**Product**
A Y6 multirotor: a radio-controlled camera drone with three arms and six rotors in coaxial pairs. It is sold ready to fly from our catalogue.

**Who needs it and why**
- University labs, colleges and small survey firms want aerial pictures from a craft they can repair themselves.
- Losing one motor must not mean losing the camera.

**Targets**
- Payload: 0.5 kg.
- Hover for at least 7 minutes with full payload.
- Land under control after any one motor stops.
- At most 2.5 kg ready to fly, without payload.
- At most 1,000 mm across the turning rotors and 350 mm high.
- Room for a camera 110 mm high and 200 mm wide beneath the craft.
- Survive a 3 g landing on uneven ground, where one corner takes half the load, and 3 g on everything it carries.
- The pilot can see which way it faces at 50 m.
- It holds position by satellite, logs its flights and reports to a laptop by radio.
- The customer can change a damaged arm with hand tools and no soldering.

**Must fit**
- Our camera carriers clamp round two parallel 12 mm bars, 80 mm between centres. They need 40 mm of free bar, and 9 mm clear all round each bar's axis.

**Use**
- Outdoors in dry weather, from grass or gravel. Open electronics are acceptable.

**Volume and cost**
- 200 a year.
- Works cost €900 at most, with no more than €15,000 of tooling in all.

**Our shop and suppliers**
- We have lathes, mills, a CNC router, a laser cutter, printers and an electronics bench. Outside, we can call on sheet-metal shops, foundries, moulders, extruders, composite and board houses, and the usual stockists.

## Design

**1. What the craft must lift and survive**

- I estimate 1.97 kg ready to fly, so 2.47 kg with payload: 24.2 N.
- If one motor stops, its partner carries that arm's third: 8.1 N. This sets the motor size, not hover.
- Arm: 23 N for a rotor pair at full thrust, with some margin.
- Pack and payload at 3 g: (0.52 + 0.5) × 9.81 × 3 = 30 N.
- One skid's half of a 3 g landing: 2.47 × 9.81 × 3 / 2 = 36 N. I design for 38 N on one foot.

**2. Ten-inch propellers, driven directly**

- Eight-inch propellers need about 25 % more power for the same lift. I estimate 20 A in hover without payload, so 20 × (2.47 / 1.97)^1.5 = 28 A with it. That would rise to 35 A, and 80 % of a 5 Ah pack would last 6.9 minutes. That misses the target.
- Twelve-inch propellers need arms 25 mm longer to keep the same clearance from the landing gear. They would sweep about 996 mm, which leaves only 4 mm in hand.
- The motors are bought 2217 outrunners, 750 rpm per volt, on a 14.8 V pack. Torque is 0.0127 N·m per amp: 0.12 N·m rated and 0.185 N·m at the controller's 15 A limit.
- I estimate 11 N from an upper rotor at that limit. Hovering on a lone rotor at 8.1 N then takes 0.185 × 8.1 / 11 = 0.14 N·m. That is above rated and below peak, so it is enough to land on, not to carry on flying.
- A gear or belt would add parts and solve nothing. The shaft is one piece from the collar under the base to the M5 propeller thread, and the motor's own bearings carry the thrust.
- The rotors of a pair turn opposite ways, three each way in all. Five propellers are grey 10 × 4.7; the right lower one is a black 10 × 5.

**3. Arm length comes from the legs**

- The rotor axes stand 320 mm from the centre. The front lower rotors then pass the legs with about 22 mm to spare. At 290 mm they would cut into them.

**4. Boom bore comes from the motor plug**

- To change an arm without soldering, the phase leads run inside the boom and end in a plug of 12 × 5.3 mm, bevelled on one side, which just fits a 12.7 mm circle. It passes a 14 mm bore with some play.
- The boom's ends need a liner against crushing. A 16 mm tube with a 14 mm bore would leave that liner less than 0.6 mm of wall, even with no play round the plug. An 18 × 16 mm carbon tube leaves 0.9 mm.
- Bending at the outer hub clamp: 23 N × 236.5 mm / 215 mm³ = 25 MPa.
- A bonded aluminium stiffener in each end backs the clamps. Its 18 mm head takes the locating pin or pegs, so the carbon is never drilled.

**5. An open hub of two plates**

- A single 2 mm plate, 164 mm wide at the inner clamps, would see 23 × 274 / 109 = 58 MPa before any window is cut, and it would flex.
- Two plates with 24 mm between them carry the same moment as push and pull. The gap is the 18 mm boom plus 3 mm of clamp above and below.
- The plates are 188 mm across, joined by 18 M3 bolts: twelve through the boom clamps and six through rim spacers.
- Clamps 37.5 mm apart hold each boom. The outer one takes 23 × 274 / 37.5 = 168 N.
- A 2 mm pin in the inner clamp sets the boom's angle and depth.

**6. Plates in phenolic laminate, clamps in moulded nylon**

- Carbon sheet would be stiffer for its weight. Laminate costs less, insulates under bare boards and does not screen the aerials. The hub plates, motor discs, gear plate and tray are routed from 2 mm sheet, the legs from 3 mm.
- Each craft needs 26 clamp and mount halves, 5,200 a year. Milling them would take a large share of the cost aim. Glass-filled nylon from three plain two-part tools suits that number. All holes and saddles therefore lie along the draw, with 1° of draft outside and 0.6° in the bolt holes.
- Spacers, stiffeners, posts, plugs and braces are turned aluminium.

**7. Landing gear round the camera**

- Legs under the motors are impossible, because the lower rotors are there. Two arched frames stand 194 mm apart, with skids 316 mm apart.
- The two 12 × 10 mm carbon rails are the camera bars and also carry the legs. Gear plate and tray are waisted to 68 mm to free them.
- In the worst landing one leg takes 38 × 233 / 194 = 46 N. At its rail screw that gives 46 × 118 / 337 = 16 MPa. The nearer rail takes 46 × 198 / 80 = 114 N, so 114 × 25 / 88 = 32 MPa at its clamp.
- Braces about 100 mm above the ground tie the thin legs together. Rubber grommets and caps meet the ground.

**8. Power and signals**

- Each motor has its own current-limited controller, fed through its own keyed plug from a distribution board between the hub plates. The same plug carries the control bus.
- Flight, navigation and GPS boards stack on four rubber dampers, with the GPS antenna on top. A USB radio link sits on the navigation board, with a tab for a log card that isn't in the model yet.
- Battery leads are 4 mm², tied to the gear plate and strapped to the right rail, so that their loop stays clear of the rotors. The T-plug is the only isolator.
- The front booms carry two orange bands each.

**9. Making**

- Rout: hub plates, motor discs, gear plate, tray, legs.
- Mould: boom clamps, rail clamps, mount halves.
- Turn: spacers, stiffeners, posts, rail plugs, braces.
- Buy: motors, propellers, carbon tube, pack, plugs, dampers, fasteners, rubber.
- Etch and place: the boards.
- Cut: orange bands from heat-shrink sleeve, battery pad from foam.

**10. Assembly and service**

1. Screw the motors to their discs. Shrink the bands onto the front booms. Bond two stiffeners into each boom, a quarter turn apart. Close the mount, feed the leads through and bolt on both motors.
2. Build the landing gear upside down on the bolts standing in the gear plate.
3. Fit the distribution board and gear posts to the lower plate, the dampers and controller posts to the top plate, and a pin to each upper inner clamp half. Then build the hub upside down on its 18 bolts. Slide each arm in to its pin, then tighten.
4. Screw the gear to its posts through the tray's access holes.
5. Fit controllers, plugs and board stack, then strap in the pack.
6. Check motor directions, unplug, fit propellers.

To change an arm, unplug the pack, lift the two controllers beside the arm, unplug both motors, slacken four bolts and draw it out. The rear arm also has a receiver tied to it.

**11. Check against the brief**

- Payload 0.5 kg: to be tested in flight. The rails bear it easily: at 3 g on one rail, 15 × 144 / 4 / 88 = 6 MPa.
- Hover time: to be tested. Estimate 5 Ah × 0.8 × 60 / 28 A = 8.6 minutes.
- Landing with one motor stopped: thrust suffices on the estimate for grey propellers. The black one's is to be measured; control to be tested.
- Mass: 1.97 kg estimated, to be weighed.
- Size: met, 894 mm across (limit 1,000) and 299 mm high (limit 350).
- Camera room: met for 110 × 200 mm, with 130 mm under the battery straps and over 260 mm between the legs at 110 mm height.
- 3 g landing and carried loads: not yet shown. The pack puts at most 15.3 × 144 / 4 / 24 = 23 MPa on the tray, whose laminate breaks at about 100. Rail plug bonds and nylon clamps are to be worked out; drop test to be done.
- Grass and gravel: to be tested; the lowest turning parts stand 131 mm up.
- Facing seen at 50 m: to be tested.
- Satellite hold, log and radio link: boards provided, log card to be added; function to be tested.
- Arm change: met, no soldering, provided that spare booms are sold with their stiffeners bonded in.
- Carrier: met, 12 mm bars at 80 mm centres, 10 mm clear round their axes (9 needed) and about 60 mm free (40 needed) ahead of the battery leads. The carrier sits forward of centre, so the rotors must trim a small nose-down moment.
- Cost: not costed, nor is tooling; quotes must be set against €900 and €15,000 before release. Laminate sheet, plain moulding tools, shared parts and bought tube serve it.

Still open:

- Only clamp friction stops a boom from being pulled outward. Set a bolt torque and pull-test it, or add a positive stop.
- Six motors at their limit draw 90 A through a plug rated 60 A, 100 A peak, so full power is for seconds. The flight board must enforce that; no time limit is set yet.
- The motor feeds have no fuses, because a blown one would stop a rotor in flight. Before release we must weigh that against the risk of a short burning the leads.
- The odd propeller loads its motor differently. If it can't lift 8.1 N alone, a grey anticlockwise one must replace it.

design.py (build123d, millimetres) builds the pieces and their assembly, and ends with product, the parts list, where each made piece names the folder of its shop programs. Its other words: bodies: what moves as one, the first standing still; joins: how the copies of a body hold; joints: a tree, each at 0 in the pose drawn; cables: drawn only; order: each copy with the way it comes from, and how far; show: about six seconds of the product at work; yearly: how many are made in a year; spec: the ratings, loads, sizes and flows of such a product; drives: what moves each axis; tools: tool points with their payload; balances: it walks, flies, swims or balances. Part 1 of 2:

FILE: design.py
"""Y6 coaxial multirotor: three booms, six direct-drive rotors, an open round hub on a skid landing gear."""

import functools
import math

from build123d import *


# ---- Layout: the rear boom points along +x, the craft flies toward -x
ARMS = (0, 120, 240)
ARM_NAMES = ("rear", "right", "left")
STATIONS = range(0, 360, 60)  # the hub plates have six boom stations; three are free
REACH = 320
BOOM_Z = 215
PLATE = 2
M3, M3_CLEAR, BOLT_CLEAR = 3, 3.2, 3.4  # the last for bolts through a stack of pieces
EDGE = 0.3  # lead-in chamfer
BOND_GAP = 0.25  # on the diameter of a spigot in a tube; epoxy fills it
DRAFT, PIN_DRAFT = 1, 0.6
SPLIT = 0.6  # left open between two clamp halves, so that the bolts squeeze the tube

# ---- Hub
HUB_D = 188
HUB_GAP = 24
WINDOW_D, WINDOW_R, OUTER_WINDOW_R = 17.5, 67.5, 80
OUTER_CLAMP_R, INNER_CLAMP_R, BOLT_PITCH = 83.5, 46, 23
TIE_HOLE_D, TIE_HOLE_R, TIE_HOLE_ANGLE = 2, 91, 75
TOP_OPENING_D, LOWER_OPENING_D = 36, 34
CLAMP_T, CLAMP_CORE_D, CLAMP_CORE_Y, CLAMP_CORE_DEPTH = 7, 3, 6, 3
PIN_D, PIN_L, PIN_SLOT = 2, 5, 2.2  # a pin in the inner clamp clocks and stops the boom, in the slot of its stiffener
SPACER_D = 6
HUB_TOP = BOOM_Z + HUB_GAP / 2 + PLATE
HUB_BOTTOM = BOOM_Z - HUB_GAP / 2 - PLATE

# ---- Booms and motor mounts
BOOM_D, BOOM_WALL = 18, 1
BAND_L, BAND_WALL, BAND_STARTS = 60, 0.3, (120, 216)
STIFFENER_L, STIFFENER_HEAD, STIFFENER_BORE = 42, 9, 14  # it backs both hub clamps, or the whole mount
STIFFENER_D = BOOM_D - 2 * BOOM_WALL - BOND_GAP
PEG_D, PEG_HOLE_D, PEG_H, PEG_Z = 2.2, 2.5, 1.8, 4  # the mount's pegs enter the stiffener's head, PEG_Z beyond the tube's end
MOUNT_D, MOUNT_BOLT_R, MOUNT_BOLT_ANGLE = 44, 18.5, 58
MOUNT_WALL, MOUNT_BOSS_D, MOUNT_RIB, MOUNT_RIB_X = 2.5, 6.8, 3, 12
DISC_BORE = 8.5
MOTOR_FACE = HUB_GAP / 2 + PLATE  # from the boom's axis
BOOM_ROOT = INNER_CLAMP_R + PEG_Z
BOOM_L = REACH + MOUNT_RIB_X - PEG_Z - BOOM_ROOT

# ---- Motor, a bought 2217 outrunner: heights from the mounting face
VOLTS, KV, TOP_RPM = 14.8, 750, 9000
IDLE_AMPS, RATED_AMPS, PEAK_AMPS, BRIDGE_AMPS = 0.5, 10, 15, 17  # the controller limits to the peak; its copper bears the last
NM_PER_AMP = 60 / (2 * math.pi * KV)
BELL_D = 28
BASE_D, BASE_H = 27, 6.5
MOTOR_PATTERN = (16, 19)  # standard motor cross, M3
NOTCH_D, NOTCH_R = 8, 11.5  # air and leads pass here
SHAFT_D, SHAFT_TAIL, COLLAR_D, RUNNING = 4, -1.5, 7, 0.05  # its ball bearings are left undrawn
TUBE_TOP, SHOULDER_D = 28, 12.5
STATOR_D, STATOR_BORE, STATOR_Z, STACK, TEETH = 22.4, 11, 10, 17, 12
YOKE_D, TOOTH_W, TOOTH_TIP, SLOT_MOUTH, COIL_END = 13.4, 1.8, 1, 1.4, 2.4
POLES, AIR_GAP, MAGNET_GAP = 14, 0.3, 1.2
RING_BORE, RING_Z, RING_TOP, CAP_Z = 26.2, 7.5, 33, 30.5
CAP_RIM, CAP_CONE_TOP, CAP_TOP, BOSS_D = 34, 36.5, 42, 12
VENT_D, VENT_R, VENTS = 5.5, 9.3, 4
SPANNER, SPANNER_H = 10, 5  # flats that hold the rotor while the nut is tightened
PROP_SEAT, STUD_D, STUD_TOP, STUD_THREAD_Z, STUD_PITCH = 53, 5, 70, 59, 0.8
WASHER_D, WASHER_T, WASHER_BORE = 10, 1, 5.3  # ISO 7089 M5

# ---- Propellers, bought: rows of radius, leading edge, trailing edge, thickness
PROP_HUB_D, PROP_HUB_H, PROP_BORE = 13, 8, 5.1
PROP_PITCH, BLACK_PITCH = 119, 127  # 10 x 4.7 and 10 x 5
BLADE_EDGE = 0.4
BLADE_ROOT, BLADE_RISE = 30, 2.6  # full pitch from this radius out; leading edge above the hub's middle
GREY_BLADE = [(4, 4.8, -4.8, 5), (9, 4.6, -4, 4.6), (15, 6, -3.5, 3.9), (24, 10.5, -3.7, 3.2), (34, 13.5, -5.5, 2.9), (46, 15.7, -7.7, 2.6), (60, 17, -9.6, 2.4),
              (75, 17, -10.8, 2.2), (90, 16, -10.8, 2), (103, 13.5, -9.4, 1.7), (113, 11, -7.4, 1.5), (121, 8, -5.4, 1.3), (127, 3.5, -3.8, 1.1)]
BLACK_BLADE = [(4, 4.8, -4.8, 5), (9, 4.7, -4.5, 4.6), (15, 6, -5.5, 4), (24, 8.5, -8, 3.4), (34, 10, -9, 3), (46, 9.8, -8.8, 2.7), (60, 9, -7.8, 2.4),
               (75, 8, -6.8, 2.1), (90, 6.8, -5.8, 1.8), (103, 5.5, -4.9, 1.6), (113, 4.3, -4.1, 1.4), (121, 3.2, -3.3, 1.2), (127, 1.5, -2.5, 1.1)]
# Rotors in the order rear, right, left, upper before lower: propeller, spin seen from above (+1 anticlockwise), blade angle
ROTORS = [("Propeller CCW", 1, -41), ("Propeller CW", -1, 49), ("Propeller CW", -1, 61), ("Black propeller", 1, -11), ("Propeller CW", -1, 1), ("Propeller CCW", 1, 110)]

# ---- Landing gear
POST_D, POST_L, POST_X, POST_Y = 8, 14, 60, 20
RAIL_D, RAIL_WALL, RAIL_Y = 12, 1, 40
RAIL_CLAMP_X, RAIL_CLAMP_H, RAIL_BOLT_PITCH = 72, 16, 18
PLUG_COLLAR_D, PLUG_FLANGE = 16, 4
PLUG_L, PLUG_D = 10, RAIL_D - 2 * RAIL_WALL - BOND_GAP
DECK_END, DECK_WAIST, DECK_CORNER = 14, 34, 5  # gear plate and tray share this outline
DECK_WINDOW_D, DECK_WINDOW_PITCH, ACCESS_D = 26, 34, 9
LEG_X, SKID_Y, SKID_D, SKID_WALL, SKID_L = 97, 158, 8, 1, 297
LEG_T = 3
ARCH_Y, ARCH_Z, ARCH_R, ARCH_W = 48, 70, 120, 26
LEG_HOLE_D, LEG_HOLE_ANGLES, SHIN_HOLES = 12, (0, 30, 44, 58, 72), ((9, 49), (6, 31))
BRACE_D, BRACE_ANGLE, BRACE_THREAD = 6, 16, 8
GROMMET_HOLE, GROMMET_D, GROMMET_FLANGE = 10, 13, 2
SKID_CAP_D, SKID_CAP_L, SKID_CAP_END = GROMMET_D, 25, 1.5  # the craft stands on caps and grommets
FOOT_W, TOE_Z, TOE_R, CLAW_R = 20, 3, 2, 0.5  # the leg straddles its grommet and ends clear of the ground
SKID_GRIP_D = 7.5  # caps and grommets are stretched onto the skid
LEAD_TIE_Y, LEAD_TIE_SPAN = 15.5, 12.6  # strain relief of the battery and accessory leads
SKID_Z = GROMMET_D / 2
GEAR_TOP = HUB_BOTTOM - POST_L
RAIL_Z = GEAR_TOP - PLATE - RAIL_CLAMP_H / 2
TRAY_Z = RAIL_Z - RAIL_CLAMP_H / 2 - PLATE
LEG_SPAN = 2 * LEG_X - LEG_T
RAIL_L = LEG_SPAN - 2 * PLUG_FLANGE

# ---- Battery, under the tray
BATTERY_L, BATTERY_W, BATTERY_H, PAD_L, PAD_W, PAD_T = 148, 49, 33, 100, 45, 2
STRAP_W, STRAP_T, STRAP_X, STRAP_SLOT = 20, 1.5, 34, 3
BATTERY_Z = TRAY_Z - PAD_T - BATTERY_H
LEAD_STRAP_X, LEAD_STRAP_W, LEAD_STRAP_REACH = 28, 12, 5  # holds the pack's leads to a rail, out of reach of the rotors
SLEEVE_L, SLEEVE_W, SLEEVE_WALL = 22, 15, 0.5

# ---- Boards
BOARD_T, BOARD_CORNER = 1.6, 2
ESC_R, ESC_X0, ESC_X1, ESC_W = 57, -23, 26, 21
ESC_POST = 12  # the link capacitor hangs beneath the board
ESC_HOLES = [(-6, -6.6), (22, -6.6)]
ESC_PHASE_PADS = [(1, 8.2), (8, 8.2), (15, 8.2)]
ESC_PLUS, ESC_MINUS, ESC_BUS = (23, 7.5), (23, 2.5), (-20, 8.4)
PHASE_WIRE, FEED_WIRE, MAIN_WIRE = 1.8, 2.5, 4.5  # 0.75, 1.5 and 4 mm2
AUX_WIRE, BUS_WIRE, FLAT_WIRE = 2.4, 1.4, 1.2  # two twin leads; a ribbon's core, and the thickness of a flat lead
PHASE_HOLE, FEED_HOLE, MAIN_HOLE = 1.5, 1.9, 3.6  # plated holes that the leads are soldered into
POWER_D, POWER_SPACER, POWER_HOLE_R, POWER_TAB_R, POWER_TAB_W = 72, 3, 28, 44, 34  # a tab at each free station carries two sockets
FEED_PLUG, FEED_SOCKET_Y = (14, 5.5, 10, 6, 8), 8.5  # XT30 (2+2): width, height, socket, nose, grip
FEED_POLES, FEED_LEG_X, FEED_LEG_D = (4, -1, -5), -7, 1.5  # plus, minus and the I2C pair, across the plug
MOTOR_PLUG, MOTOR_PLUG_R, MOTOR_POLE_PITCH = (12, 5.3, 14, 7, 8), 62, 3.5  # MR30, likewise
POWER_BATTERY_PADS, POWER_AUX_PAD = [(-5, -8), (5, -8)], (-9, 5)
STACK_TURN, STACK_PITCH, STACK_BOARD, GPS_BOARD = -11, 45, 50, 55
DAMPER_D, DAMPER_H, DAMPER_PLATE, DAMPER_NUT, STACK_SPACER = 8, 15, 1.2, 5, 15
STUD_L, HEX_AF = 6, 5.5
TAB_X, LINK_Y, LINK_TAB_W, CARD_TAB_W = 43, 12, 18, 21
PATCH, PATCH_H, PATCH_FEED = 25, 4, (0, -1.7)
USB_W, USB_H, USB_DEPTH = 12, 4.5, 9  # USB-A
USB_GRIP = 0.06  # the socket's sprung shell grips the plug
SOCKET_L, SOCKET_W, SOCKET_H = 14, 14.5, 7
SHELL_LEG_X, SHELL_LEG_Y, SHELL_HOLE = 10.3, 6.57, 2.3  # USB-A: the shell's legs, from the mouth
LINK_L, LINK_W, LINK_H, LINK_NECK = 36, 15.5, 8, 5
RECEIVER, RECEIVER_Y = (20, 14, 6), -33
SATELLITE, SATELLITE_X, TIE_W, TIE_T, TIE_HEAD = (26, 18, 6), 118, 2.5, 1, (4.5, 4.5, 3)
RX_SOCKET, NAV_SOCKET, GPS_SOCKET, GPS_INLET, SERVO_PAD = (-13, -21), (4, 21), (8, -21), (8, 17), (-2, 11)  # on the stack's boards
T_PLUG_W, T_PLUG_H, T_PLUG_L, T_SOCKET_L, T_BLADE = 13.5, 7.5, 7, 15, (8, 4, 1.2)
POWER_Z = HUB_BOTTOM + PLATE + POWER_SPACER
FLIGHT_Z = HUB_TOP + DAMPER_H
NAV_Z = FLIGHT_Z + BOARD_T + STACK_SPACER
GPS_Z = NAV_Z + BOARD_T + STACK_SPACER

UP = (Align.CENTER, Align.CENTER, Align.MIN)
DOWN = (Align.CENTER, Align.CENTER, Align.MAX)
ONWARD = (Align.MIN, Align.CENTER, Align.CENTER)
FLIP = Rot(180, 0, 0)
ALONG_X = Rot(0, 90, 0)
BOTH = (1, -1)


def polar(r, angle, across=0):
    """The point r out along a ray, and across to its left."""
    c, s = math.cos(math.radians(angle)), math.sin(math.radians(angle))
    return (r * c - across * s, r * s + across * c)


def spots(places):
    return [(p.position.X, p.position.Y) for p in places]


def corners(x, y):
    return [(i * x, j * y) for i in BOTH for j in BOTH]


# ---- Places
CLAMPS = [Rot(0, 0, a) * Pos(r, 0, BOOM_Z) for a in ARMS for r in (INNER_CLAMP_R, OUTER_CLAMP_R)]
CLAMP_BOLTS = [polar(r, a, s * BOLT_PITCH / 2) for a in ARMS for r in (INNER_CLAMP_R, OUTER_CLAMP_R) for s in BOTH]
SPACER_BOLTS = [polar(OUTER_CLAMP_R, a + 60, s * BOLT_PITCH / 2) for a in ARMS for s in BOTH]
HUB_BOLTS = CLAMP_BOLTS + SPACER_BOLTS
WINDOWS = [polar(WINDOW_R, a) for a in STATIONS] + [polar(OUTER_WINDOW_R, a + 30) for a in STATIONS]
TIPS = [Rot(0, 0, a) * Pos(REACH, 0, BOOM_Z) for a in ARMS]
MOUNT_BOLTS = corners(*polar(MOUNT_BOLT_R, MOUNT_BOLT_ANGLE))
MOUNTS = [tip * side for tip in TIPS for side in (Pos(), FLIP)]
MOTORS = [mount * Pos(0, 0, MOTOR_FACE) for mount in MOUNTS]
MOTOR_HOLES = [polar(MOTOR_PATTERN[k % 2] / 2, 45 + 90 * k) for k in range(4)]
PROPS = [Pos((m * Pos(0, 0, PROP_SEAT + PROP_HUB_H / 2)).position) * Rot(0, 0, rotor[2]) for m, rotor in zip(MOTORS, ROTORS)]
POSTS = corners(POST_X, POST_Y)
RAIL_CLAMPS = corners(RAIL_CLAMP_X, RAIL_Y)
RAIL_BOLTS = [(x, y + s * RAIL_BOLT_PITCH / 2) for x, y in RAIL_CLAMPS for s in BOTH]
BRACE_Y, BRACE_Z = (c + v for c, v in zip((ARCH_Y, ARCH_Z), polar(ARCH_R - ARCH_W / 2, BRACE_ANGLE)))
LEG_SCREWS = [(s * y, z) for y, z in ((RAIL_Y, RAIL_Z), (BRACE_Y, BRACE_Z)) for s in BOTH]
ENDS = (ALONG_X, Rot(0, -90, 0))  # z toward +x, z toward -x
# One controller each side of each boom, processor end toward it: the upper motor's first
ESCS = [Pos(*polar(ESC_R, a + 30 * s), HUB_TOP + ESC_POST) * Rot(0, 0, a + 120 * s) for a in ARMS for s in BOTH]
ESC_POSTS = spots(esc * Pos(*hole) for esc in ESCS for hole in ESC_HOLES)
POWER_POSTS = [polar(POWER_HOLE_R, a) for a in ARMS]
FEED_PLUGS = [Rot(0, 0, a + 60 * s) * Pos(POWER_TAB_R, -s * FEED_SOCKET_Y, POWER_Z + BOARD_T + FEED_PLUG[1] / 2) for a in ARMS for s in BOTH]
POWER_OUTLETS = [spots(plug * Pos(FEED_LEG_X, y) for y in FEED_POLES[:2]) for plug in FEED_PLUGS]
# The motors' plugs lie on the lower plate, each beside its boom and open to the rim
MOTOR_PLUGS = [Rot(0, 0, a + 30 * s) * Pos(MOTOR_PLUG_R, 0, HUB_BOTTOM + PLATE + MOTOR_PLUG[1] / 2) * Rot(0, 0, 180) for a in ARMS for s in BOTH]
STACK_AXES = Rot(0, 0, STACK_TURN)
STACK_HOLES = corners(STACK_PITCH / 2, STACK_PITCH / 2)
STACK_POSTS = spots(STACK_AXES * Pos(*hole) for hole in STACK_HOLES)
SHELL_HOLES = [(SHELL_LEG_X - TAB_X, LINK_Y + s * SHELL_LEG_Y) for s in BOTH]
LINK_AT = STACK_AXES * Pos(-TAB_X, LINK_Y, NAV_Z + BOARD_T + SOCKET_H / 2)
RECEIVER_AT = STACK_AXES * Pos(0, RECEIVER_Y, HUB_TOP)
SATELLITE_AT = Pos(SATELLITE_X, 0, BOOM_Z - BOOM_D / 2 - SATELLITE[2])
LEAD_STRAP_AT = Pos(LEAD_STRAP_X, RAIL_Y, RAIL_Z)
SLEEVE_AT = Pos(17.5, 107, GEAR_TOP + MAIN_WIRE / 2) * Rot(0, 0, 81)
# Plugs that hang beside the hub, on leads too short to reach a rotor
T_PLUG_AT = Pos(17, 146, 194) * Rot(0, 0, 103)
AUX_PLUG_AT = Pos(-50, 146, 190) * Rot(0, 0, -22)
BALANCE_PLUG_AT = Pos(63, 79, 190) * Rot(0, 0, 52)
SERVO_PLUG_AT = Pos(50, 80, 215) * Rot(0, 0, 58)


# ---- Flat laminate pieces
def hub_plate(opening, small_holes):
    with BuildPart() as plate:
        with BuildSketch():
            Circle(HUB_D / 2)
            Circle(opening / 2, mode=Mode.SUBTRACT)
            with Locations(*WINDOWS):
                Circle(WINDOW_D / 2, mode=Mode.SUBTRACT)
            with Locations(*small_holes):
                Circle(M3_CLEAR / 2, mode=Mode.SUBTRACT)
            with PolarLocations(TIE_HOLE_R, 2, TIE_HOLE_ANGLE):
                Circle(TIE_HOLE_D / 2, mode=Mode.SUBTRACT)
        extrude(amount=PLATE)
        with Locations(*[(*at, PLATE) for at in HUB_BOLTS]):
            CounterSinkHole(BOLT_CLEAR / 2, BOLT_CLEAR / 2 + EDGE, counter_sink_angle=90)
    return plate.part


def make_top_plate():
    return hub_plate(TOP_OPENING_D, ESC_POSTS + STACK_POSTS)


def make_lower_plate():
    return hub_plate(LOWER_OPENING_D, POSTS + POWER_POSTS)


def make_motor_disc():
    with BuildPart() as disc:
        with BuildSketch():
            Circle(MOUNT_D / 2)
            Circle(DISC_BORE / 2, mode=Mode.SUBTRACT)  # room for the shaft's tail
            with Locations(*MOUNT_BOLTS, *MOTOR_HOLES):
                Circle(M3_CLEAR / 2, mode=Mode.SUBTRACT)
        extrude(amount=PLATE)
    return disc.part


def deck():
    """A waisted plate with a cross bar at each end for the rail clamps."""
    bar = 2 * RAIL_Y + RAIL_BOLT_PITCH + 2 * DECK_CORNER
    with BuildPart() as plate:
        with BuildSketch() as outline:
            Rectangle(2 * RAIL_CLAMP_X, 2 * DECK_WAIST)
            with GridLocations(2 * RAIL_CLAMP_X, 0, 2, 1):
                Rectangle(DECK_END, bar)
            fillet(outline.vertices(), DECK_CORNER)
            with GridLocations(DECK_WINDOW_PITCH, 0, 3, 1):
                Circle(DECK_WINDOW_D / 2, mode=Mode.SUBTRACT)
        extrude(amount=PLATE)
        with Locations(*[(*at, PLATE) for at in RAIL_BOLTS]):
            CounterSinkHole(BOLT_CLEAR / 2, BOLT_CLEAR / 2 + EDGE, counter_sink_angle=90)
    return plate.part


def make_gear_plate():
    with BuildPart() as plate:
        add(deck())
        with Locations(*POSTS, *[(s * LEAD_TIE_SPAN / 2, LEAD_TIE_Y) for s in BOTH]):
            Hole(M3_CLEAR / 2)
    return plate.part


def make_battery_tray():
    with BuildPart() as tray:
        add(deck())
        with BuildSketch():
            with Locations(*POSTS):
                Circle(ACCESS_D / 2)  # the driver reaches the gear screws through these
            with Locations(*corners(STRAP_X, (BATTERY_W + STRAP_SLOT) / 2)):
                SlotCenterToCenter(STRAP_W, STRAP_SLOT)
        extrude(amount=PLATE, mode=Mode.SUBTRACT)
    return tray.part


def make_leg_frame():
    """Drawn flat: x across the craft, y up."""
    inner, middle = ARCH_R - ARCH_W, ARCH_R - ARCH_W / 2
    with BuildPart() as leg:
        with BuildSketch() as outline:
            with BuildLine():
                Line((0, ARCH_Z + ARCH_R), (ARCH_Y, ARCH_Z + ARCH_R))
                RadiusArc((ARCH_Y, ARCH_Z + ARCH_R), (ARCH_Y + ARCH_R, ARCH_Z), ARCH_R)
                Polyline((ARCH_Y + ARCH_R, ARCH_Z), (SKID_Y + FOOT_W / 2, TOE_Z), (SKID_Y - FOOT_W / 2, TOE_Z), (ARCH_Y + inner, ARCH_Z))
                RadiusArc((ARCH_Y + inner, ARCH_Z), (ARCH_Y, ARCH_Z + inner), -inner)
                Line((ARCH_Y, ARCH_Z + inner), (0, ARCH_Z + inner))
                mirror(about=Plane.YZ)
            make_face()
            fillet(outline.vertices().group_by(Axis.Y)[0], TOE_R)
            with Locations(*[(s * SKID_Y, SKID_Z) for s in BOTH]):
                Circle(GROMMET_HOLE / 2, mode=Mode.SUBTRACT)  # open below, by less than the grommet round its skid
            fillet([v for v in outline.vertices().group_by(Axis.Y)[0] if abs(abs(v.X) - SKID_Y) < GROMMET_HOLE / 2], CLAW_R)
            for s in BOTH:
                with Locations(*[(s * (ARCH_Y + x), ARCH_Z + y) for x, y in (polar(middle, a) for a in LEG_HOLE_ANGLES)]):
                    Circle(LEG_HOLE_D / 2, mode=Mode.SUBTRACT)
                for d, z in SHIN_HOLES:
                    with Locations((s * (SKID_Y + (ARCH_Y + middle - SKID_Y) * (z - SKID_Z) / (ARCH_Z - SKID_Z)), z)):
                        Circle(d / 2, mode=Mode.SUBTRACT)
            with Locations(*LEG_SCREWS):
                Circle(M3_CLEAR / 2, mode=Mode.SUBTRACT)
        extrude(amount=LEG_T)
    return leg.part


def make_battery_pad():
    with BuildPart() as pad:
        with BuildSketch():
            RectangleRounded(PAD_L, PAD_W, DECK_CORNER)
        extrude(amount=PAD_T)
    return pad.part


# ---- Tubes and turned frame pieces, along z from 0
def tube(d, bore, length, lead_in=0):
    with BuildPart() as piece:
        with BuildSketch():
            Circle(d / 2)
            Circle(bore / 2, mode=Mode.SUBTRACT)
        extrude(amount=length)
        if lead_in:
            chamfer(piece.edges().filter_by(GeomType.CIRCLE).group_by(SortBy.RADIUS)[-1], lead_in)
    return piece.part


def turned(*outline):
    """The half section (radius, z) of a round piece, to be revolved about z."""
    with BuildSketch(Plane.XZ) as section:
        with BuildLine():
            Polyline(*outline, close=True)
        make_face()
    return section.sketch


def make_boom():
    return tube(BOOM_D, BOOM_D - 2 * BOOM_WALL, BOOM_L)


def make_boom_band():
    return tube(BOOM_D + 2 * BAND_WALL, BOOM_D, BAND_L)


def make_boom_stiffener():
    """Bonded into each end of a boom, head above z = 0. It takes the pin and pegs, so the tube is not drilled, and guards the leads from the tube's edge."""
    bore, seat, head = STIFFENER_BORE / 2, STIFFENER_D / 2, BOOM_D / 2
    with BuildPart() as stiffener:
        revolve(turned((bore + EDGE, -STIFFENER_L), (seat - EDGE, -STIFFENER_L), (seat, EDGE - STIFFENER_L), (seat, 0), (head, 0), (head, STIFFENER_HEAD - 0.5), (head - 0.5, STIFFENER_HEAD),
                       (bore + 0.5, STIFFENER_HEAD), (bore, STIFFENER_HEAD - 0.5), (bore, EDGE - STIFFENER_L)), Axis.Z)
        with Locations((0, 0, PEG_Z - PIN_D / 2)):
            Box(PIN_SLOT, 2 * BOOM_D, STIFFENER_HEAD, align=UP, mode=Mode.SUBTRACT)  # upright at the hub end
        with Locations(Pos(0, 0, PEG_Z) * ALONG_X):
            Cylinder(PEG_HOLE_D / 2, 2 * BOOM_D, mode=Mode.SUBTRACT)  # upright at the motor end
    return stiffener.part


def make_rim_spacer():
    with BuildPart() as spacer:
        add(tube(SPACER_D, BOLT_CLEAR, HUB_GAP))
        chamfer(spacer.edges().filter_by(GeomType.CIRCLE), EDGE)
    return spacer.part


def make_gear_post():
    return tube(POST_D, M3, POST_L, EDGE)


def make_gear_rail():
    return tube(RAIL_D, RAIL_D - 2 * RAIL_WALL, RAIL_L)


def make_rail_plug():
    """Glued into the rail and tapped through for the leg's screw. The collar lies above z = 0."""
    seat, collar = PLUG_D / 2, PLUG_COLLAR_D / 2
    with BuildPart() as plug:
        revolve(turned((M3 / 2, -PLUG_L), (seat - 0.5, -PLUG_L), (seat, 0.5 - PLUG_L), (seat, 0), (collar, 0), (collar, PLUG_FLANGE), (M3 / 2, PLUG_FLANGE)), Axis.Z)
    return plug.part


def make_knee_brace():
    with BuildPart() as brace:
        Cylinder(BRACE_D / 2, LEG_SPAN)
        chamfer(brace.edges().filter_by(GeomType.CIRCLE), EDGE)
        with Locations(*[side * Pos(0, 0, LEG_SPAN / 2) for side in (Pos(), FLIP)]):
            Cylinder(M3 / 2, BRACE_THREAD, align=DOWN, mode=Mode.SUBTRACT)
            Cylinder(1.25, BRACE_THREAD + 2, align=DOWN, mode=Mode.SUBTRACT)
    return brace.part


def make_skid():
    return tube(SKID_D, SKID_D - 2 * SKID_WALL, SKID_L)


def make_skid_cap():
    """The skid's end bears on z = 0."""
    with BuildPart() as cap:
        with Locations((0, 0, SKID_CAP_END)):
            Cylinder(SKID_CAP_D / 2, SKID_CAP_L, align=DOWN)
        fillet(cap.edges().group_by(Axis.Z)[-1], 2)
        Cylinder(SKID_GRIP_D / 2, SKID_CAP_L, align=DOWN, mode=Mode.SUBTRACT)
    return cap.part


# ---- Moulded clamps: the tube runs along x through the origin, the plate lies on top
def clamp_half(bore, height, pitch):
    top = Plane.XY.offset(height / 2)
    with BuildPart() as clamp:
        with BuildSketch(top):
            SlotCenterToCenter(pitch + 1, CLAMP_T, rotation=90)
        extrude(amount=(SPLIT - height) / 2, taper=DRAFT)
        Cylinder(bore / 2, 2 * CLAMP_T, rotation=(0, 90, 0), mode=Mode.SUBTRACT)
        with BuildSketch(top):
            with GridLocations(0, pitch, 1, 2):
                Circle(M3_CLEAR / 2)
        extrude(amount=-height / 2, taper=-PIN_DRAFT, mode=Mode.SUBTRACT)
        with Locations(top), GridLocations(0, pitch, 1, 2):
            Cone(M3_CLEAR / 2 - EDGE, M3_CLEAR / 2 + EDGE, 2 * EDGE, align=DOWN, mode=Mode.SUBTRACT)  # lead-in; at the split the draft has widened the hole
    return clamp.part


def make_boom_clamp():
    with BuildPart() as clamp:
        add(clamp_half(BOOM_D, HUB_GAP, BOLT_PITCH))
        with BuildSketch(Plane.XY.offset(HUB_GAP / 2)):
            with GridLocations(0, 2 * CLAMP_CORE_Y, 1, 2):
                Circle(CLAMP_CORE_D / 2)
        extrude(amount=-CLAMP_CORE_DEPTH, taper=DRAFT, mode=Mode.SUBTRACT)  # for an even wall
        Hole(PIN_D / 2)
    return clamp.part


def make_rail_clamp():
    return clamp_half(RAIL_D, RAIL_CLAMP_H, RAIL_BOLT_PITCH)


def make_mount_half():
    """A ring with four bolt bosses and two saddle ribs; the motor's screw heads lie between the ribs."""
    top, depth = Plane.XY.offset(HUB_GAP / 2), (SPLIT - HUB_GAP) / 2
    with BuildPart() as mount:
        with BuildSketch(top):
            Circle(MOUNT_D / 2)
        extrude(amount=depth, taper=DRAFT)
        with BuildSketch(top):
            Circle(MOUNT_D / 2 - MOUNT_WALL)
        extrude(amount=depth, taper=-DRAFT, mode=Mode.SUBTRACT)
        for x in (MOUNT_RIB_X, -MOUNT_RIB_X):
            with BuildSketch(top):
                with Locations((x, 0)):
                    Rectangle(MOUNT_RIB, 2 * MOUNT_BOLTS[0][1])
            extrude(amount=depth, taper=DRAFT)
        with BuildSketch(top):
            with Locations(*MOUNT_BOLTS):
                Circle(MOUNT_BOSS_D / 2)
        extrude(amount=depth, taper=DRAFT)
        Cylinder(BOOM_D / 2, 2 * MOUNT_D, rotation=(0, 90, 0), mode=Mode.SUBTRACT)
        with BuildSketch(top):
            with Locations(*MOUNT_BOLTS):
                Circle(M3_CLEAR / 2)
        extrude(amount=-HUB_GAP / 2, taper=-PIN_DRAFT, mode=Mode.SUBTRACT)
        with BuildSketch(Plane.XY.offset(BOOM_D / 2)):
            with Locations((MOUNT_RIB_X, 0)):
                Circle(PEG_D / 2)
        extrude(amount=-PEG_H, taper=DRAFT)
    return mount.part


# ---- Motor: the fixed and the turning parts of one bought unit
def make_motor_base():
    bore, neck = SHAFT_D / 2 + RUNNING / 2, STATOR_BORE / 2
    with BuildPart() as base:
        revolve(turned((bore, 0), (BASE_D / 2 - EDGE, 0), (BASE_D / 2, EDGE), (BASE_D / 2, BASE_H - EDGE), (BASE_D / 2 - EDGE, BASE_H), (SHOULDER_D / 2, BASE_H),
                       (SHOULDER_D / 2, STATOR_Z), (neck, STATOR_Z), (neck, TUBE_TOP), (bore, TUBE_TOP)), Axis.Z)
        with BuildSketch():
            with PolarLocations(NOTCH_R, 4):
                Circle(NOTCH_D / 2)
                Rectangle(NOTCH_D, NOTCH_D, align=(Align.MIN, Align.CENTER))
            with Locations(*MOTOR_HOLES):
                Circle(M3 / 2)
        extrude(amount=BASE_H, mode=Mode.SUBTRACT)
    return base.part


def make_stator_core():
    with BuildPart() as core:
        with BuildSketch(Plane.XY.offset(STATOR_Z)):
            Circle(STATOR_D / 2)
            Circle(STATOR_D / 2 - TOOTH_TIP, mode=Mode.SUBTRACT)
            with PolarLocations(STATOR_D / 2, TEETH, 180 / TEETH):
                Rectangle(4 * TOOTH_TIP, SLOT_MOUTH, mode=Mode.SUBTRACT)
            with PolarLocations(0, TEETH):
                Rectangle((STATOR_D - TOOTH_TIP) / 2, TOOTH_W, align=(Align.MIN, Align.CENTER))
            Circle(YOKE_D / 2)
            Circle(STATOR_BORE / 2, mode=Mode.SUBTRACT)
        extrude(amount=STACK)
    return core.part


def make_stator_winding():
    """Twelve coils round the teeth, linked below the stack."""
    inner, outer, spread = YOKE_D / 2 + 0.1, STATOR_D / 2 - TOOTH_TIP - 0.3, math.tan(math.radians(180 / TEETH - 1.5))
    with BuildPart() as winding:
        with BuildSketch(Plane.XY.offset(STATOR_Z - COIL_END)):
            with PolarLocations(0, TEETH):
                Polygon((inner, -inner * spread), (outer, -outer * spread), (outer, outer * spread), (inner, inner * spread), align=None)
        extrude(amount=STACK + 2 * COIL_END)
        with Locations((0, 0, STATOR_Z)), PolarLocations(outer, TEETH):
            Box(outer, TOOTH_W, STACK, align=UP, mode=Mode.SUBTRACT)
        with BuildSketch(Plane.XY.offset(STATOR_Z - COIL_END)):
            Circle(outer - 0.5)
            Circle(inner + 1, mode=Mode.SUBTRACT)
        extrude(amount=1)
    return winding.part


def make_magnet_ring():
    """Fourteen arc magnets on a thin spacing ring."""
    outer, inner = RING_BORE / 2, STATOR_D / 2 + AIR_GAP
    with BuildPart() as ring:
        with BuildSketch(Plane.XY.offset(STATOR_Z - 1)):
            Circle(outer)
            Circle(inner, mode=Mode.SUBTRACT)
        extrude(amount=STACK + 1)
        with Locations((0, 0, STATOR_Z)), PolarLocations(outer, POLES):
            Box(outer / 2, MAGNET_GAP, STACK, align=UP, mode=Mode.SUBTRACT)
    return ring.part


def make_flux_ring():
    with BuildPart() as ring:
        with BuildSketch(Plane.XY.offset(RING_Z)):
            Circle(BELL_D / 2)
            Circle(RING_BORE / 2, mode=Mode.SUBTRACT)
        extrude(amount=RING_TOP - RING_Z)
    return ring.part


def make_bell_cap():
    bore, spigot, boss = SHAFT_D / 2, RING_BORE / 2, BOSS_D / 2
    with BuildPart() as cap:
        revolve(turned((bore, TUBE_TOP), (COLLAR_D / 2, TUBE_TOP), (COLLAR_D / 2, CAP_Z), (spigot, CAP_Z), (spigot, RING_TOP), (BELL_D / 2, RING_TOP), (BELL_D / 2, CAP_RIM),
                       (boss, CAP_CONE_TOP), (boss, CAP_TOP - EDGE), (boss - EDGE, CAP_TOP), (bore, CAP_TOP)), Axis.Z)
        with PolarLocations(VENT_R, VENTS, 180 / VENTS):
            Cylinder(VENT_D / 2, CAP_TOP, align=UP, mode=Mode.SUBTRACT)
    return cap.part


def make_motor_shaft():
    """In one piece from the collar under the base to the propeller's thread."""
    journal, stud = SHAFT_D / 2, STUD_D / 2
    with BuildPart() as shaft:
        revolve(turned((0, SHAFT_TAIL), (COLLAR_D / 2, SHAFT_TAIL), (COLLAR_D / 2, -RUNNING), (journal, -RUNNING), (journal, CAP_TOP), (stud, CAP_TOP),
                       (stud, STUD_TOP - 0.6), (stud - 0.6, STUD_TOP), (0, STUD_TOP)), Axis.Z)
    return shaft.part


def make_prop_adapter():
    """The propeller's seat, fast on the shaft."""
    bore, body = STUD_D / 2, BOSS_D / 2
    with BuildPart() as adapter:
        revolve(turned((bore, CAP_TOP), (body - EDGE, CAP_TOP), (body, CAP_TOP + EDGE), (body, PROP_SEAT), (bore, PROP_SEAT)), Axis.Z)
        with Locations((0, 0, (CAP_TOP + PROP_SEAT) / 2)), PolarLocations(SPANNER / 2, 2):
            Box(BOSS_D, BOSS_D, SPANNER_H, align=ONWARD, mode=Mode.SUBTRACT)
    return adapter.part


def make_prop_washer():
    return tube(WASHER_D, WASHER_BORE, WASHER_T)


# ---- Propellers: the hub's middle is the origin, the blades lie along x and blow downward
def chord_line(row, pitch):
    """Slope of a blade's chord at that row, and the chord's height at y = 0. The twist runs out toward the hub."""
    r, lead = row[:2]
    grown = math.sin(math.pi / 2 * min(1, (r - GREY_BLADE[0][0]) / (BLADE_ROOT - GREY_BLADE[0][0])))
    slope = grown * pitch / (2 * math.pi * max(r, BLADE_ROOT))
    return slope, grown * (BLADE_RISE + 1) - 1 - slope * lead


def blade_section(row, pitch, hand):
    """A flat-bottomed aerofoil across the blade; hand is +1 for one that turns anticlockwise."""
    r, lead, trail, thick = row
    slope, rise = chord_line(row, pitch)

    def at(share, lift):
        y = lead + (trail - lead) * share
        return (r, hand * y, rise + slope * y + lift)

    edge, hump = BLADE_EDGE / 2, thick - BLADE_EDGE
    with BuildLine() as outline:
        Spline(*[at(share, edge + hump * part) for share, part in ((0, 0), (0.12, 0.68), (0.35, 1), (0.68, 0.66), (1, 0))])
        Polyline(at(1, edge), at(1, -edge), at(0, -edge), at(0, edge))
    return Face(outline.wire())


@functools.cache
def propeller(rows, pitch, hand):
    sections = [blade_section(row, pitch, hand) for row in rows]
    with BuildPart() as blade:
        loft(sections)
    with BuildPart() as prop:
        Cylinder(PROP_HUB_D / 2, PROP_HUB_H, rotation=(0, 0, 90))
        with PolarLocations(0, 2):
            add(blade.part)
        Hole(PROP_BORE / 2)
    return prop.part


def make_propeller_ccw():
    return propeller(tuple(GREY_BLADE), PROP_PITCH, 1)


def make_propeller_cw():
    return propeller(tuple(GREY_BLADE), PROP_PITCH, -1)


def make_black_propeller():
    return propeller(tuple(BLACK_BLADE), BLACK_PITCH, 1)


# ---- Bare boards
def board(outline, screws, *wire_holes):
    with BuildPart() as piece:
        extrude(outline, amount=BOARD_T)
        for d, places in ((M3_CLEAR, screws), *wire_holes):
            with Locations(*places):
                Hole(d / 2)
    return piece.part


def make_motor_controller():
    with BuildSketch() as outline:
        with Locations(((ESC_X0 + ESC_X1) / 2, 0)):
            RectangleRounded(ESC_X1 - ESC_X0, ESC_W, BOARD_CORNER)
    return board(outline.sketch, ESC_HOLES, (PHASE_HOLE, ESC_PHASE_PADS), (FEED_HOLE, (ESC_PLUS, ESC_MINUS)))


def make_distribution_board():
    with BuildSketch() as outline:
        Circle(POWER_D / 2)
        with PolarLocations(POWER_TAB_R / 2, len(ARMS), 60):
            Rectangle(POWER_TAB_R, POWER_TAB_W)
        fillet([v for v in outline.vertices() if abs(v.Y) > 1], 1.5)
    return board(outline.sketch, POWER_POSTS, (MAIN_HOLE, POWER_BATTERY_PADS), *[(FEED_HOLE, pair) for pair in POWER_OUTLETS])


def make_flight_board():
    with BuildSketch() as outline:
        RectangleRounded(STACK_BOARD, STACK_BOARD, BOARD_CORNER)
    return board(outline.sketch, STACK_HOLES)


def make_navigation_board():
    with BuildSketch() as outline:
        Rectangle(STACK_BOARD, STACK_BOARD)
        with Locations((-TAB_X / 2, LINK_Y)):
            Rectangle(TAB_X, LINK_TAB_W)  # carries the data link's socket
        with Locations((TAB_X / 2, 0)):
            Rectangle(TAB_X, CARD_TAB_W)  # carries the log card's socket
        fillet(outline.vertices(), 1.5)
    return board(outline.sketch, STACK_HOLES, (SHELL_HOLE, SHELL_HOLES))


def make_gps_board():
    with BuildSketch() as outline:
        RectangleRounded(GPS_BOARD, GPS_BOARD, BOARD_CORNER)
    return board(outline.sketch, STACK_HOLES)


# ---- Bought units
def block(length, width, height, corner):
    with BuildPart() as piece:
        with BuildSketch():
            RectangleRounded(length, width, corner)
        extrude(amount=height)
    return piece.part


def make_patch_antenna():
    with BuildPart() as patch:
        add(block(PATCH, PATCH, PATCH_H, 2))
        with Locations((*PATCH_FEED, PATCH_H)):
            Cylinder(1.2, 0.5, align=UP)  # feed pin
    return patch.part


def make_link_socket():
    """USB-A; its mouth is the origin and opens toward -x."""
    with BuildPart() as socket:
        Box(SOCKET_L, SOCKET_W, SOCKET_H, align=ONWARD)
        fillet(socket.edges().filter_by(Axis.X), 0.8)
        Box(USB_DEPTH, USB_W, USB_H - USB_GRIP, align=ONWARD, mode=Mode.SUBTRACT)
        with Locations(*[(SHELL_LEG_X, s * SHELL_LEG_Y, 0) for s in BOTH]):
            Box(1.6, 0.4, SOCKET_H / 2 + BOARD_T + 1, align=DOWN)
    return socket.part


def make_data_link():
    with BuildPart() as link:
        with Locations((-LINK_NECK - LINK_L, 0, 0)):
            Box(LINK_L, LINK_W, LINK_H, align=ONWARD)
        fillet(link.edges(), 2)
        with Locations((-LINK_NECK, 0, 0)):
            Box(LINK_NECK + USB_DEPTH, USB_W, USB_H, align=ONWARD)
    return link.part


def make_receiver():
    return block(*RECEIVER, 1.5)


def make_satellite():
    return block(*SATELLITE, 2)


def make_satellite_tie():
    """Closed round the boom and the satellite; the origin is the satellite's."""
    _, width, height = SATELLITE
    with BuildPart() as tie:
        for grow, mode in ((TIE_T, Mode.ADD), (0, Mode.SUBTRACT)):
            with BuildSketch(Plane.YZ):
                with Locations((0, height + BOOM_D / 2)):
                    Circle(BOOM_D / 2 + grow)
                    Rectangle(width + 2 * grow, height + BOOM_D / 2 + grow, align=(Align.CENTER, Align.MAX))
            extrude(amount=TIE_W / 2, both=True, mode=mode)
        with Locations((0, 0, -TIE_T)):
            Box(*TIE_HEAD, align=DOWN)
    return tie.part


def make_lead_tie():
    """Closed round the leads and through two holes of the gear plate, whose underside is z = 0."""
    width, height = LEAD_TIE_SPAN - TIE_T, PLATE + MAIN_WIRE
    with BuildPart() as tie:
        with BuildSketch(Plane.XZ):
            with Locations((0, height / 2)):
                RectangleRounded(width + 2 * TIE_T, height + 2 * TIE_T, TIE_T)
                Rectangle(width, height, mode=Mode.SUBTRACT)
        extrude(amount=TIE_W / 2, both=True)
        with Locations((0, 0, height + TIE_T)):
            Box(*TIE_HEAD, align=UP)
    return tie.part


def make_battery():
    with BuildPart() as pack:
        Box(BATTERY_L, BATTERY_W, BATTERY_H, align=UP)
        fillet(pack.edges(), 3)
    return pack.part


def make_battery_strap():
    """Closed round pack, pad and tray; the pack's underside is z = 0."""
    height = BATTERY_H + PAD_T + PLATE
    with BuildPart() as strap:
        with BuildSketch(Plane.YZ):
            with Locations((0, height / 2)):
                RectangleRounded(BATTERY_W + 2 * STRAP_T, height + 2 * STRAP_T, STRAP_T)
                Rectangle(BATTERY_W, height, mode=Mode.SUBTRACT)
        extrude(amount=STRAP_W / 2, both=True)
    return strap.part


def make_lead_strap():
    """Closed round a rail, which runs along x, and the pack's leads on its outer side."""
    with BuildPart() as strap:
        with BuildSketch(Plane.YZ):
            with Locations((LEAD_STRAP_REACH / 2, 0)):
                SlotCenterToCenter(LEAD_STRAP_REACH, RAIL_D + 2 * STRAP_T)
                SlotCenterToCenter(LEAD_STRAP_REACH, RAIL_D, mode=Mode.SUBTRACT)
        extrude(amount=LEAD_STRAP_W / 2, both=True)
    return strap.part


def make_lead_sleeve():
    """Shrunk over both battery leads, which run along x."""
    with BuildPart() as sleeve:
        with BuildSketch(Plane.YZ):
            SlotOverall(SLEEVE_W, MAIN_WIRE + 2 * SLEEVE_WALL)
            SlotOverall(SLEEVE_W - 2 * SLEEVE_WALL, MAIN_WIRE, mode=Mode.SUBTRACT)
        extrude(amount=SLEEVE_L / 2, both=True)
    return sleeve.part


def keyed_section(width, height):
    """Bevelled on one side, so that the plug fits one way only."""
    with BuildSketch(Plane.YZ) as section:
        with BuildLine():
            Polyline((width / 2, -height / 2), (width / 2, height / 2), (height / 3 - width / 2, height / 2), (-width / 2, height / 6), (-width / 2, -height / 6),
                     (height / 3 - width / 2, -height / 2), close=True)
        make_face()
    return section.sketch


def keyed_plug(width, height, _, nose, grip):
    """Its shoulder is the origin and its nose points to -x."""
    with BuildPart() as plug:
        extrude(keyed_section(width, height), amount=grip, dir=(1, 0, 0))
        extrude(keyed_section(width - 1.6, height - 1.6), amount=nose, dir=(-1, 0, 0))
        chamfer(plug.edges().group_by(Axis.X)[0], EDGE)
    return plug.part


def keyed_socket(width, height, length, nose, _):
    """Its mouth is the origin and opens toward +x."""
    with BuildPart() as socket:
        extrude(keyed_section(width, height), amount=length, dir=(-1, 0, 0))
        extrude(keyed_section(width - 1.6, height - 1.6), amount=nose, dir=(-1, 0, 0), mode=Mode.SUBTRACT)
    return socket.part


def make_motor_plug():
    return keyed_plug(*MOTOR_PLUG)


def make_motor_socket():
    return keyed_socket(*MOTOR_PLUG)


def make_feed_plug():
    return keyed_plug(*FEED_PLUG)


def make_feed_socket():
    with BuildPart() as socket:
        add(keyed_socket(*FEED_PLUG))
        with Locations(*[(FEED_LEG_X, y, -FEED_PLUG[1] / 2) for y in FEED_POLES[:2]]):
            Cylinder(FEED_LEG_D / 2, BOARD_T + 1, align=DOWN)  # the two thin signal legs are left off
    return socket.part


def t_blades():
    """The two contacts of a T-plug, one across the other, so that it fits one way only."""
    _, wide, thick = T_BLADE
    with BuildSketch(Plane.YZ.offset(T_PLUG_L)) as blades:
        with Locations((-T_PLUG_W / 4, 0)):
            Rectangle(thick, wide)
        with Locations((T_PLUG_W / 5, 0)):
            Rectangle(wide, thick)
    return blades.sketch


def make_battery_plug():
    with BuildPart() as plug:
        Box(T_PLUG_L, T_PLUG_W, T_PLUG_H, align=ONWARD)
        fillet(plug.edges().filter_by(Axis.X), 1)
        extrude(t_blades(), amount=T_BLADE[0])
    return plug.part


def make_battery_socket():
    with BuildPart() as socket:
        with Locations((T_PLUG_L, 0, 0)):
            Box(T_SOCKET_L, T_PLUG_W, T_PLUG_H, align=ONWARD)
        fillet(socket.edges().filter_by(Axis.X), 1)
        extrude(t_blades(), amount=T_BLADE[0], mode=Mode.SUBTRACT)
    return socket.part


def lead_plug(length, width, height, poles):
    """A crimp housing: the lead enters at the origin, the contacts open toward +x."""
    with BuildPart() as plug:
        Box(length, width, height, align=ONWARD)
        with Locations((length * 0.6, 0, height / 2)):
            Box(length / 2, 1.2, 0.7, align=UP)  # key
        with BuildSketch(Plane.YZ.offset(length)):
            with GridLocations(2.5, 0, poles, 1):
                Rectangle(1, 1)
        extrude(amount=-length / 2, mode=Mode.SUBTRACT)
    return plug.part


def make_aux_plug():
    return lead_plug(13, 6, 3.5, 2)


def make_balance_plug():
    return lead_plug(8, 13, 4.5, 5)


def make_servo_plug():
    return lead_plug(9, 8, 3, 3)


def make_skid_grommet():
    """The leg's middle plane is z = 0."""
    with BuildPart() as grommet:
        with Locations((0, 0, (LEG_T + GROMMET_FLANGE) / 2), (0, 0, -(LEG_T + GROMMET_FLANGE) / 2)):
            Cylinder(GROMMET_D / 2, GROMMET_FLANGE)
        fillet(grommet.edges().filter_by(GeomType.CIRCLE), 0.8)
        Cylinder(GROMMET_HOLE / 2, LEG_T)
        Hole(SKID_GRIP_D / 2)
    return grommet.part


def make_damper_foot():
    with BuildPart() as foot:
        Cylinder(DAMPER_D / 2, DAMPER_PLATE, align=UP)
        Cylinder(M3 / 2, STUD_L, align=DOWN)
    return foot.part


def make_damper_rubber():
    with BuildPart() as rubber:
        with Locations((0, 0, DAMPER_H / 2)):
            Cylinder(DAMPER_D / 2, DAMPER_H - 2 * DAMPER_PLATE)
        with Locations((0, 0, DAMPER_H)):
            Cylinder(0.78 * M3, DAMPER_NUT + 1, align=DOWN, mode=Mode.SUBTRACT)
    return rubber.part


def make_damper_head():
    with BuildPart() as head:
        with Locations((0, 0, DAMPER_H)):
            Cylinder(DAMPER_D / 2, DAMPER_PLATE, align=DOWN)
            Cylinder(0.78 * M3, DAMPER_NUT + 1, align=DOWN)
            Cylinder(M3 / 2, DAMPER_NUT, align=DOWN, mode=Mode.SUBTRACT)
    return head.part


# ---- Standard parts
def button_screw(length):
    """ISO 7380 M3."""
    with BuildPart() as screw:
        with BuildSketch(Plane.XZ):
            with BuildLine():
                Polyline((1.3, 1.65), (0, 1.65), (0, -length), (1.15, -length), (M3 / 2, 0.35 - length), (M3 / 2, 0), (2.85, 0), (2.85, 0.25))
                RadiusArc((2.85, 0.25), (1.3, 1.65), -3.5)
            make_face()
        revolve(axis=Axis.Z)
        with BuildSketch(Plane.XY.offset(1.65)):
            RegularPolygon(1, 6, major_radius=False)
        extrude(amount=-1.1, mode=Mode.SUBTRACT)
    return screw.part


def nylon_screw(length):
    """Slotted pan head, M3."""
    with BuildPart() as screw:
        Cylinder(2.8, 2, align=UP)
        fillet(screw.edges().group_by(Axis.Z)[-1], 0.8)
        Cylinder(M3 / 2, length, align=DOWN)
        with Locations((0, 0, 2)):
            Box(6, 0.8, 0.9, align=DOWN, mode=Mode.SUBTRACT)
    return screw.part


def nut(thread, flats, hexagon, height=0):
    """With a height, the collar of a nylon insert stands above the hexagon."""
    with BuildPart() as piece:
        with BuildSketch():
            RegularPolygon(flats / 2, 6, major_radius=False)
        extrude(amount=hexagon)
        if height:
            Cylinder(0.47 * flats, height, align=UP)
            fillet(piece.edges().group_by(Axis.Z)[-1], 0.4)
        Hole(thread / 2)
    return piece.part


def standoff(length, depth):
    """Nylon hexagon, M3 stud below and M3 thread above."""
    with BuildPart() as post:
        with BuildSketch():
            RegularPolygon(HEX_AF / 2, 6, major_radius=False)
        extrude(amount=length)
        Cylinder(M3 / 2, STUD_L, align=DOWN)
        with Locations((0, 0, length)):
            Cylinder(M3 / 2, depth, align=DOWN, mode=Mode.SUBTRACT)
    return post.part


def make_boom_pin():
    """ISO 8752, as closed in its hole."""
    with BuildPart() as pin:
        add(tube(PIN_D, 0.6 * PIN_D, PIN_L, 0.2))
        Box(PIN_D, 0.2, 3 * PIN_L, align=(Align.MAX, Align.CENTER, Align.CENTER), mode=Mode.SUBTRACT)
    return pin.part


if __name__ == "__main__":
    boom, band, stiffener, boom_clamp, mount_half, disc = make_boom(), make_boom_band(), make_boom_stiffener(), make_boom_clamp(), make_mount_half(), make_motor_disc()
    base, core, winding, magnets, flux_ring, bell_cap = make_motor_base(), make_stator_core(), make_stator_winding(), make_magnet_ring(), make_flux_ring(), make_bell_cap()
    shaft, adapter, washer, prop_cw, prop_ccw = make_motor_shaft(), make_prop_adapter(), make_prop_washer(), make_propeller_cw(), make_propeller_ccw()
    pin, motor_plug, motor_socket, feed_plug, feed_socket = make_boom_pin(), make_motor_plug(), make_motor_socket(), make_feed_plug(), make_feed_socket()
    spacer, post, rail, plug, rail_clamp, leg = make_rim_spacer(), make_gear_post(), make_gear_rail(), make_rail_plug(), make_rail_clamp(), make_leg_frame()
    brace, skid, skid_cap, grommet, strap, esc = make_knee_brace(), make_skid(), make_skid_cap(), make_skid_grommet(), make_battery_strap(), make_motor_controller()
    damper_foot, damper_rubber, damper_head = make_damper_foot(), make_damper_rubber(), make_damper_head()
    long_bolt, rail_bolt, screw, board_screw, power_screw = button_screw(35), button_screw(25), button_screw(8), nylon_screw(6), nylon_screw(10)
    lock_nut, plain_nut, prop_nut = nut(M3, HEX_AF, 2.4, 4), nut(M3, HEX_AF, 2.4), nut(STUD_D, 8, 4.7, 6.2)
    esc_post, stack_spacer, power_spacer = standoff(ESC_POST, 6), standoff(STACK_SPACER, 6), tube(SPACER_D, M3_CLEAR, POWER_SPACER)
    assembly = Compound(children=[
        Pos(0, 0, HUB_BOTTOM) * make_lower_plate(),  # Lower plate-1
        Pos(0, 0, HUB_TOP - PLATE) * make_top_plate(),  # Top plate-1
        *[place * side * boom_clamp for place in CLAMPS for side in (Pos(), FLIP)],  # Boom clamp
        *[place * Pos(0, 0, HUB_GAP / 2 - PIN_L) * pin for place in CLAMPS[::2]],  # Boom pin
        *[Pos(*at, HUB_BOTTOM + PLATE) * spacer for at in SPACER_BOLTS],  # Rim spacer
        *[Pos(*at, HUB_TOP) * long_bolt for at in HUB_BOLTS],  # Hub bolt
        *[Pos(*at, HUB_BOTTOM) * FLIP * lock_nut for at in HUB_BOLTS],  # Hub nut
        *[Rot(0, 0, a) * Pos(BOOM_ROOT, 0, BOOM_Z) * ALONG_X * boom for a in ARMS],  # Boom
        *[Rot(0, 0, a) * Pos(r, 0, BOOM_Z) * ALONG_X * band for a in ARMS[1:] for r in BAND_STARTS],  # Boom band
        *[Rot(0, 0, a) * Pos(BOOM_ROOT + BOOM_L / 2, 0, BOOM_Z) * end * Pos(0, 0, BOOM_L / 2) * Rot(0, 0, turn) * stiffener for a in ARMS for end, turn in zip(ENDS, (0, 90))],  # Boom stiffener

        *[place * mount_half for place in MOUNTS],  # Mount half
        *[m * Pos(0, 0, -PLATE) * disc for m in MOTORS],  # Motor disc
        *[tip * Pos(*at, MOTOR_FACE) * long_bolt for tip in TIPS for at in MOUNT_BOLTS],  # Mount bolt
        *[tip * Pos(*at, -MOTOR_FACE) * FLIP * lock_nut for tip in TIPS for at in MOUNT_BOLTS],  # Mount nut
        *[m * base for m in MOTORS],  # Motor base
        *[m * Pos(*at, -PLATE) * FLIP * screw for m in MOTORS for at in MOTOR_HOLES],  # Motor screw
        *[m * core for m in MOTORS],  # Stator core
        *[m * winding for m in MOTORS],  # Stator winding
        *[m * shaft for m in MOTORS],  # Motor shaft
        *[m * bell_cap for m in MOTORS],  # Bell cap
        *[m * flux_ring for m in MOTORS],  # Flux ring
        *[m * magnets for m in MOTORS],  # Magnet ring
        *[m * adapter for m in MOTORS],  # Prop adapter
        *[place * prop_cw for place, rotor in zip(PROPS, ROTORS) if rotor[0] == "Propeller CW"],  # Propeller CW
        *[place * prop_ccw for place, rotor in zip(PROPS, ROTORS) if rotor[0] == "Propeller CCW"],  # Propeller CCW
        *[place * make_black_propeller() for place, rotor in zip(PROPS, ROTORS) if rotor[0] == "Black propeller"],  # Black propeller
        *[m * Pos(0, 0, PROP_SEAT + PROP_HUB_H) * washer for m in MOTORS],  # Prop washer
        *[m * Pos(0, 0, PROP_SEAT + PROP_HUB_H + WASHER_T) * prop_nut for m in MOTORS],  # Prop nut
        *[Pos(*at, GEAR_TOP) * post for at in POSTS],  # Gear post
        *[Pos(*at, HUB_BOTTOM + PLATE) * screw for at in POSTS],  # Post screw
        *[Pos(*at, GEAR_TOP - PLATE) * FLIP * screw for at in POSTS],  # Gear screw
        Pos(0, 0, GEAR_TOP - PLATE) * make_gear_plate(),  # Gear plate-1
        Pos(0, 0, TRAY_Z) * make_battery_tray(),  # Battery tray-1
        *[Pos(*at, RAIL_Z) * side * rail_clamp for at in RAIL_CLAMPS for side in (Pos(), FLIP)],  # Rail clamp
        *[Pos(*at, GEAR_TOP) * rail_bolt for at in RAIL_BOLTS],  # Rail bolt
        *[Pos(*at, TRAY_Z) * FLIP * lock_nut for at in RAIL_BOLTS],  # Rail nut
        *[Pos(-RAIL_L / 2, s * RAIL_Y, RAIL_Z) * ALONG_X * rail for s in BOTH],  # Gear rail
        *[Pos(0, s * RAIL_Y, RAIL_Z) * end * Pos(0, 0, RAIL_L / 2) * plug for s in BOTH for end in ENDS],  # Rail plug
        *[Plane.YZ.offset(s * LEG_X - LEG_T / 2).location * leg for s in BOTH],  # Leg frame
        *[Pos(0, s * BRACE_Y, BRACE_Z) * ALONG_X * brace for s in BOTH],  # Knee brace
        *[Pos(0, y, z) * end * Pos(0, 0, LEG_X + LEG_T / 2) * screw for end in ENDS for y, z in LEG_SCREWS],  # Leg screw
        *[Pos(-SKID_L / 2, s * SKID_Y, SKID_Z) * ALONG_X * skid for s in BOTH],  # Skid
        *[Pos(0, s * SKID_Y, SKID_Z) * end * Pos(0, 0, LEG_X) * grommet for s in BOTH for end in ENDS],  # Skid grommet
        *[Pos(0, s * SKID_Y, SKID_Z) * end * Pos(0, 0, SKID_L / 2) * skid_cap for s in BOTH for end in ENDS],  # Skid cap
        Pos(0, 0, TRAY_Z - PAD_T) * make_battery_pad(),  # Battery pad-1
        Pos(0, 0, BATTERY_Z) * make_battery(),  # Battery-1
        *[Pos(s * STRAP_X, 0, BATTERY_Z) * strap for s in BOTH],  # Battery strap
        Pos(0, 0, POWER_Z) * make_distribution_board(),  # Distribution board-1
        *[place * feed_socket for place in FEED_PLUGS],  # Feed socket
        *[place * feed_plug for place in FEED_PLUGS],  # Feed plug
        *[place * motor_plug for place in MOTOR_PLUGS],  # Motor plug
        *[place * motor_socket for place in MOTOR_PLUGS],  # Motor socket
        *[Pos(*at, POWER_Z - POWER_SPACER) * power_spacer for at in POWER_POSTS],  # Distribution spacer
        *[Pos(*at, POWER_Z + BOARD_T) * power_screw for at in POWER_POSTS],  # Distribution screw
        *[Pos(*at, HUB_BOTTOM) * FLIP * plain_nut for at in POWER_POSTS],  # Distribution nut
        *[place * esc for place in ESCS],  # Motor controller
        *[Pos(*at, HUB_TOP) * esc_post for at in ESC_POSTS],  # Controller post
        *[Pos(*at, HUB_TOP - PLATE) * FLIP * plain_nut for at in ESC_POSTS],  # Controller nut
        *[Pos(*at, HUB_TOP + ESC_POST + BOARD_T) * board_screw for at in ESC_POSTS],  # Controller screw
        *[Pos(*at, HUB_TOP) * damper_foot for at in STACK_POSTS],  # Damper foot
        *[Pos(*at, HUB_TOP) * damper_rubber for at in STACK_POSTS],  # Damper rubber
        *[Pos(*at, HUB_TOP) * damper_head for at in STACK_POSTS],  # Damper head
        *[Pos(*at, HUB_TOP - PLATE) * FLIP * plain_nut for at in STACK_POSTS],  # Damper nut
        STACK_AXES * Pos(0, 0, FLIGHT_Z) * make_flight_board(),  # Flight board-1
        STACK_AXES * Pos(0, 0, NAV_Z) * make_navigation_board(),  # Navigation board-1
        STACK_AXES * Pos(0, 0, GPS_Z) * make_gps_board(),  # GPS board-1
        *[Pos(*at, z + BOARD_T) * stack_spacer for z in (FLIGHT_Z, NAV_Z) for at in STACK_POSTS],  # Stack spacer
        *[Pos(*at, GPS_Z + BOARD_T) * board_screw for at in STACK_POSTS],  # Stack screw
        STACK_AXES * Pos(0, 0, GPS_Z + BOARD_T) * make_patch_antenna(),  # Patch antenna-1
        LINK_AT * make_link_socket(),  # Link socket-1
        LINK_AT * make_data_link(),  # Data link-1
        RECEIVER_AT * make_receiver(),  # Receiver-1
        SATELLITE_AT * make_satellite(),  # Satellite receiver-1
        SATELLITE_AT * make_satellite_tie(),  # Satellite tie-1
        Pos(0, LEAD_TIE_Y, GEAR_TOP - PLATE) * make_lead_tie(),  # Lead tie-1
        LEAD_STRAP_AT * make_lead_strap(),  # Lead strap-1
        SLEEVE_AT * make_lead_sleeve(),  # Lead sleeve-1
        T_PLUG_AT * make_battery_plug(),  # Battery plug-1
        T_PLUG_AT * make_battery_socket(),  # Battery socket-1
        AUX_PLUG_AT * make_aux_plug(),  # Accessory plug-1
        BALANCE_PLUG_AT * make_balance_plug(),  # Balance plug-1
        SERVO_PLUG_AT * make_servo_plug(),  # Servo plug-1
    ])


# ---- Wiring
INSULATION = {"black": "black rubber", "red": "#c8261c plastic", "yellow": "#f0d860 plastic", "orange": "#e8601c plastic", "white": "white plastic", "grey": "#9aa0a0 plastic"}
SOCKET_PITCH = 1.25  # Molex PicoBlade
LANE = 2  # between phase leads that run side by side
RISER_RAY = 49  # from its boom: the upper motor's leads pass between the dampers along this ray


def point(place, x, y, z):
    return (place * Pos(x, y, z)).position
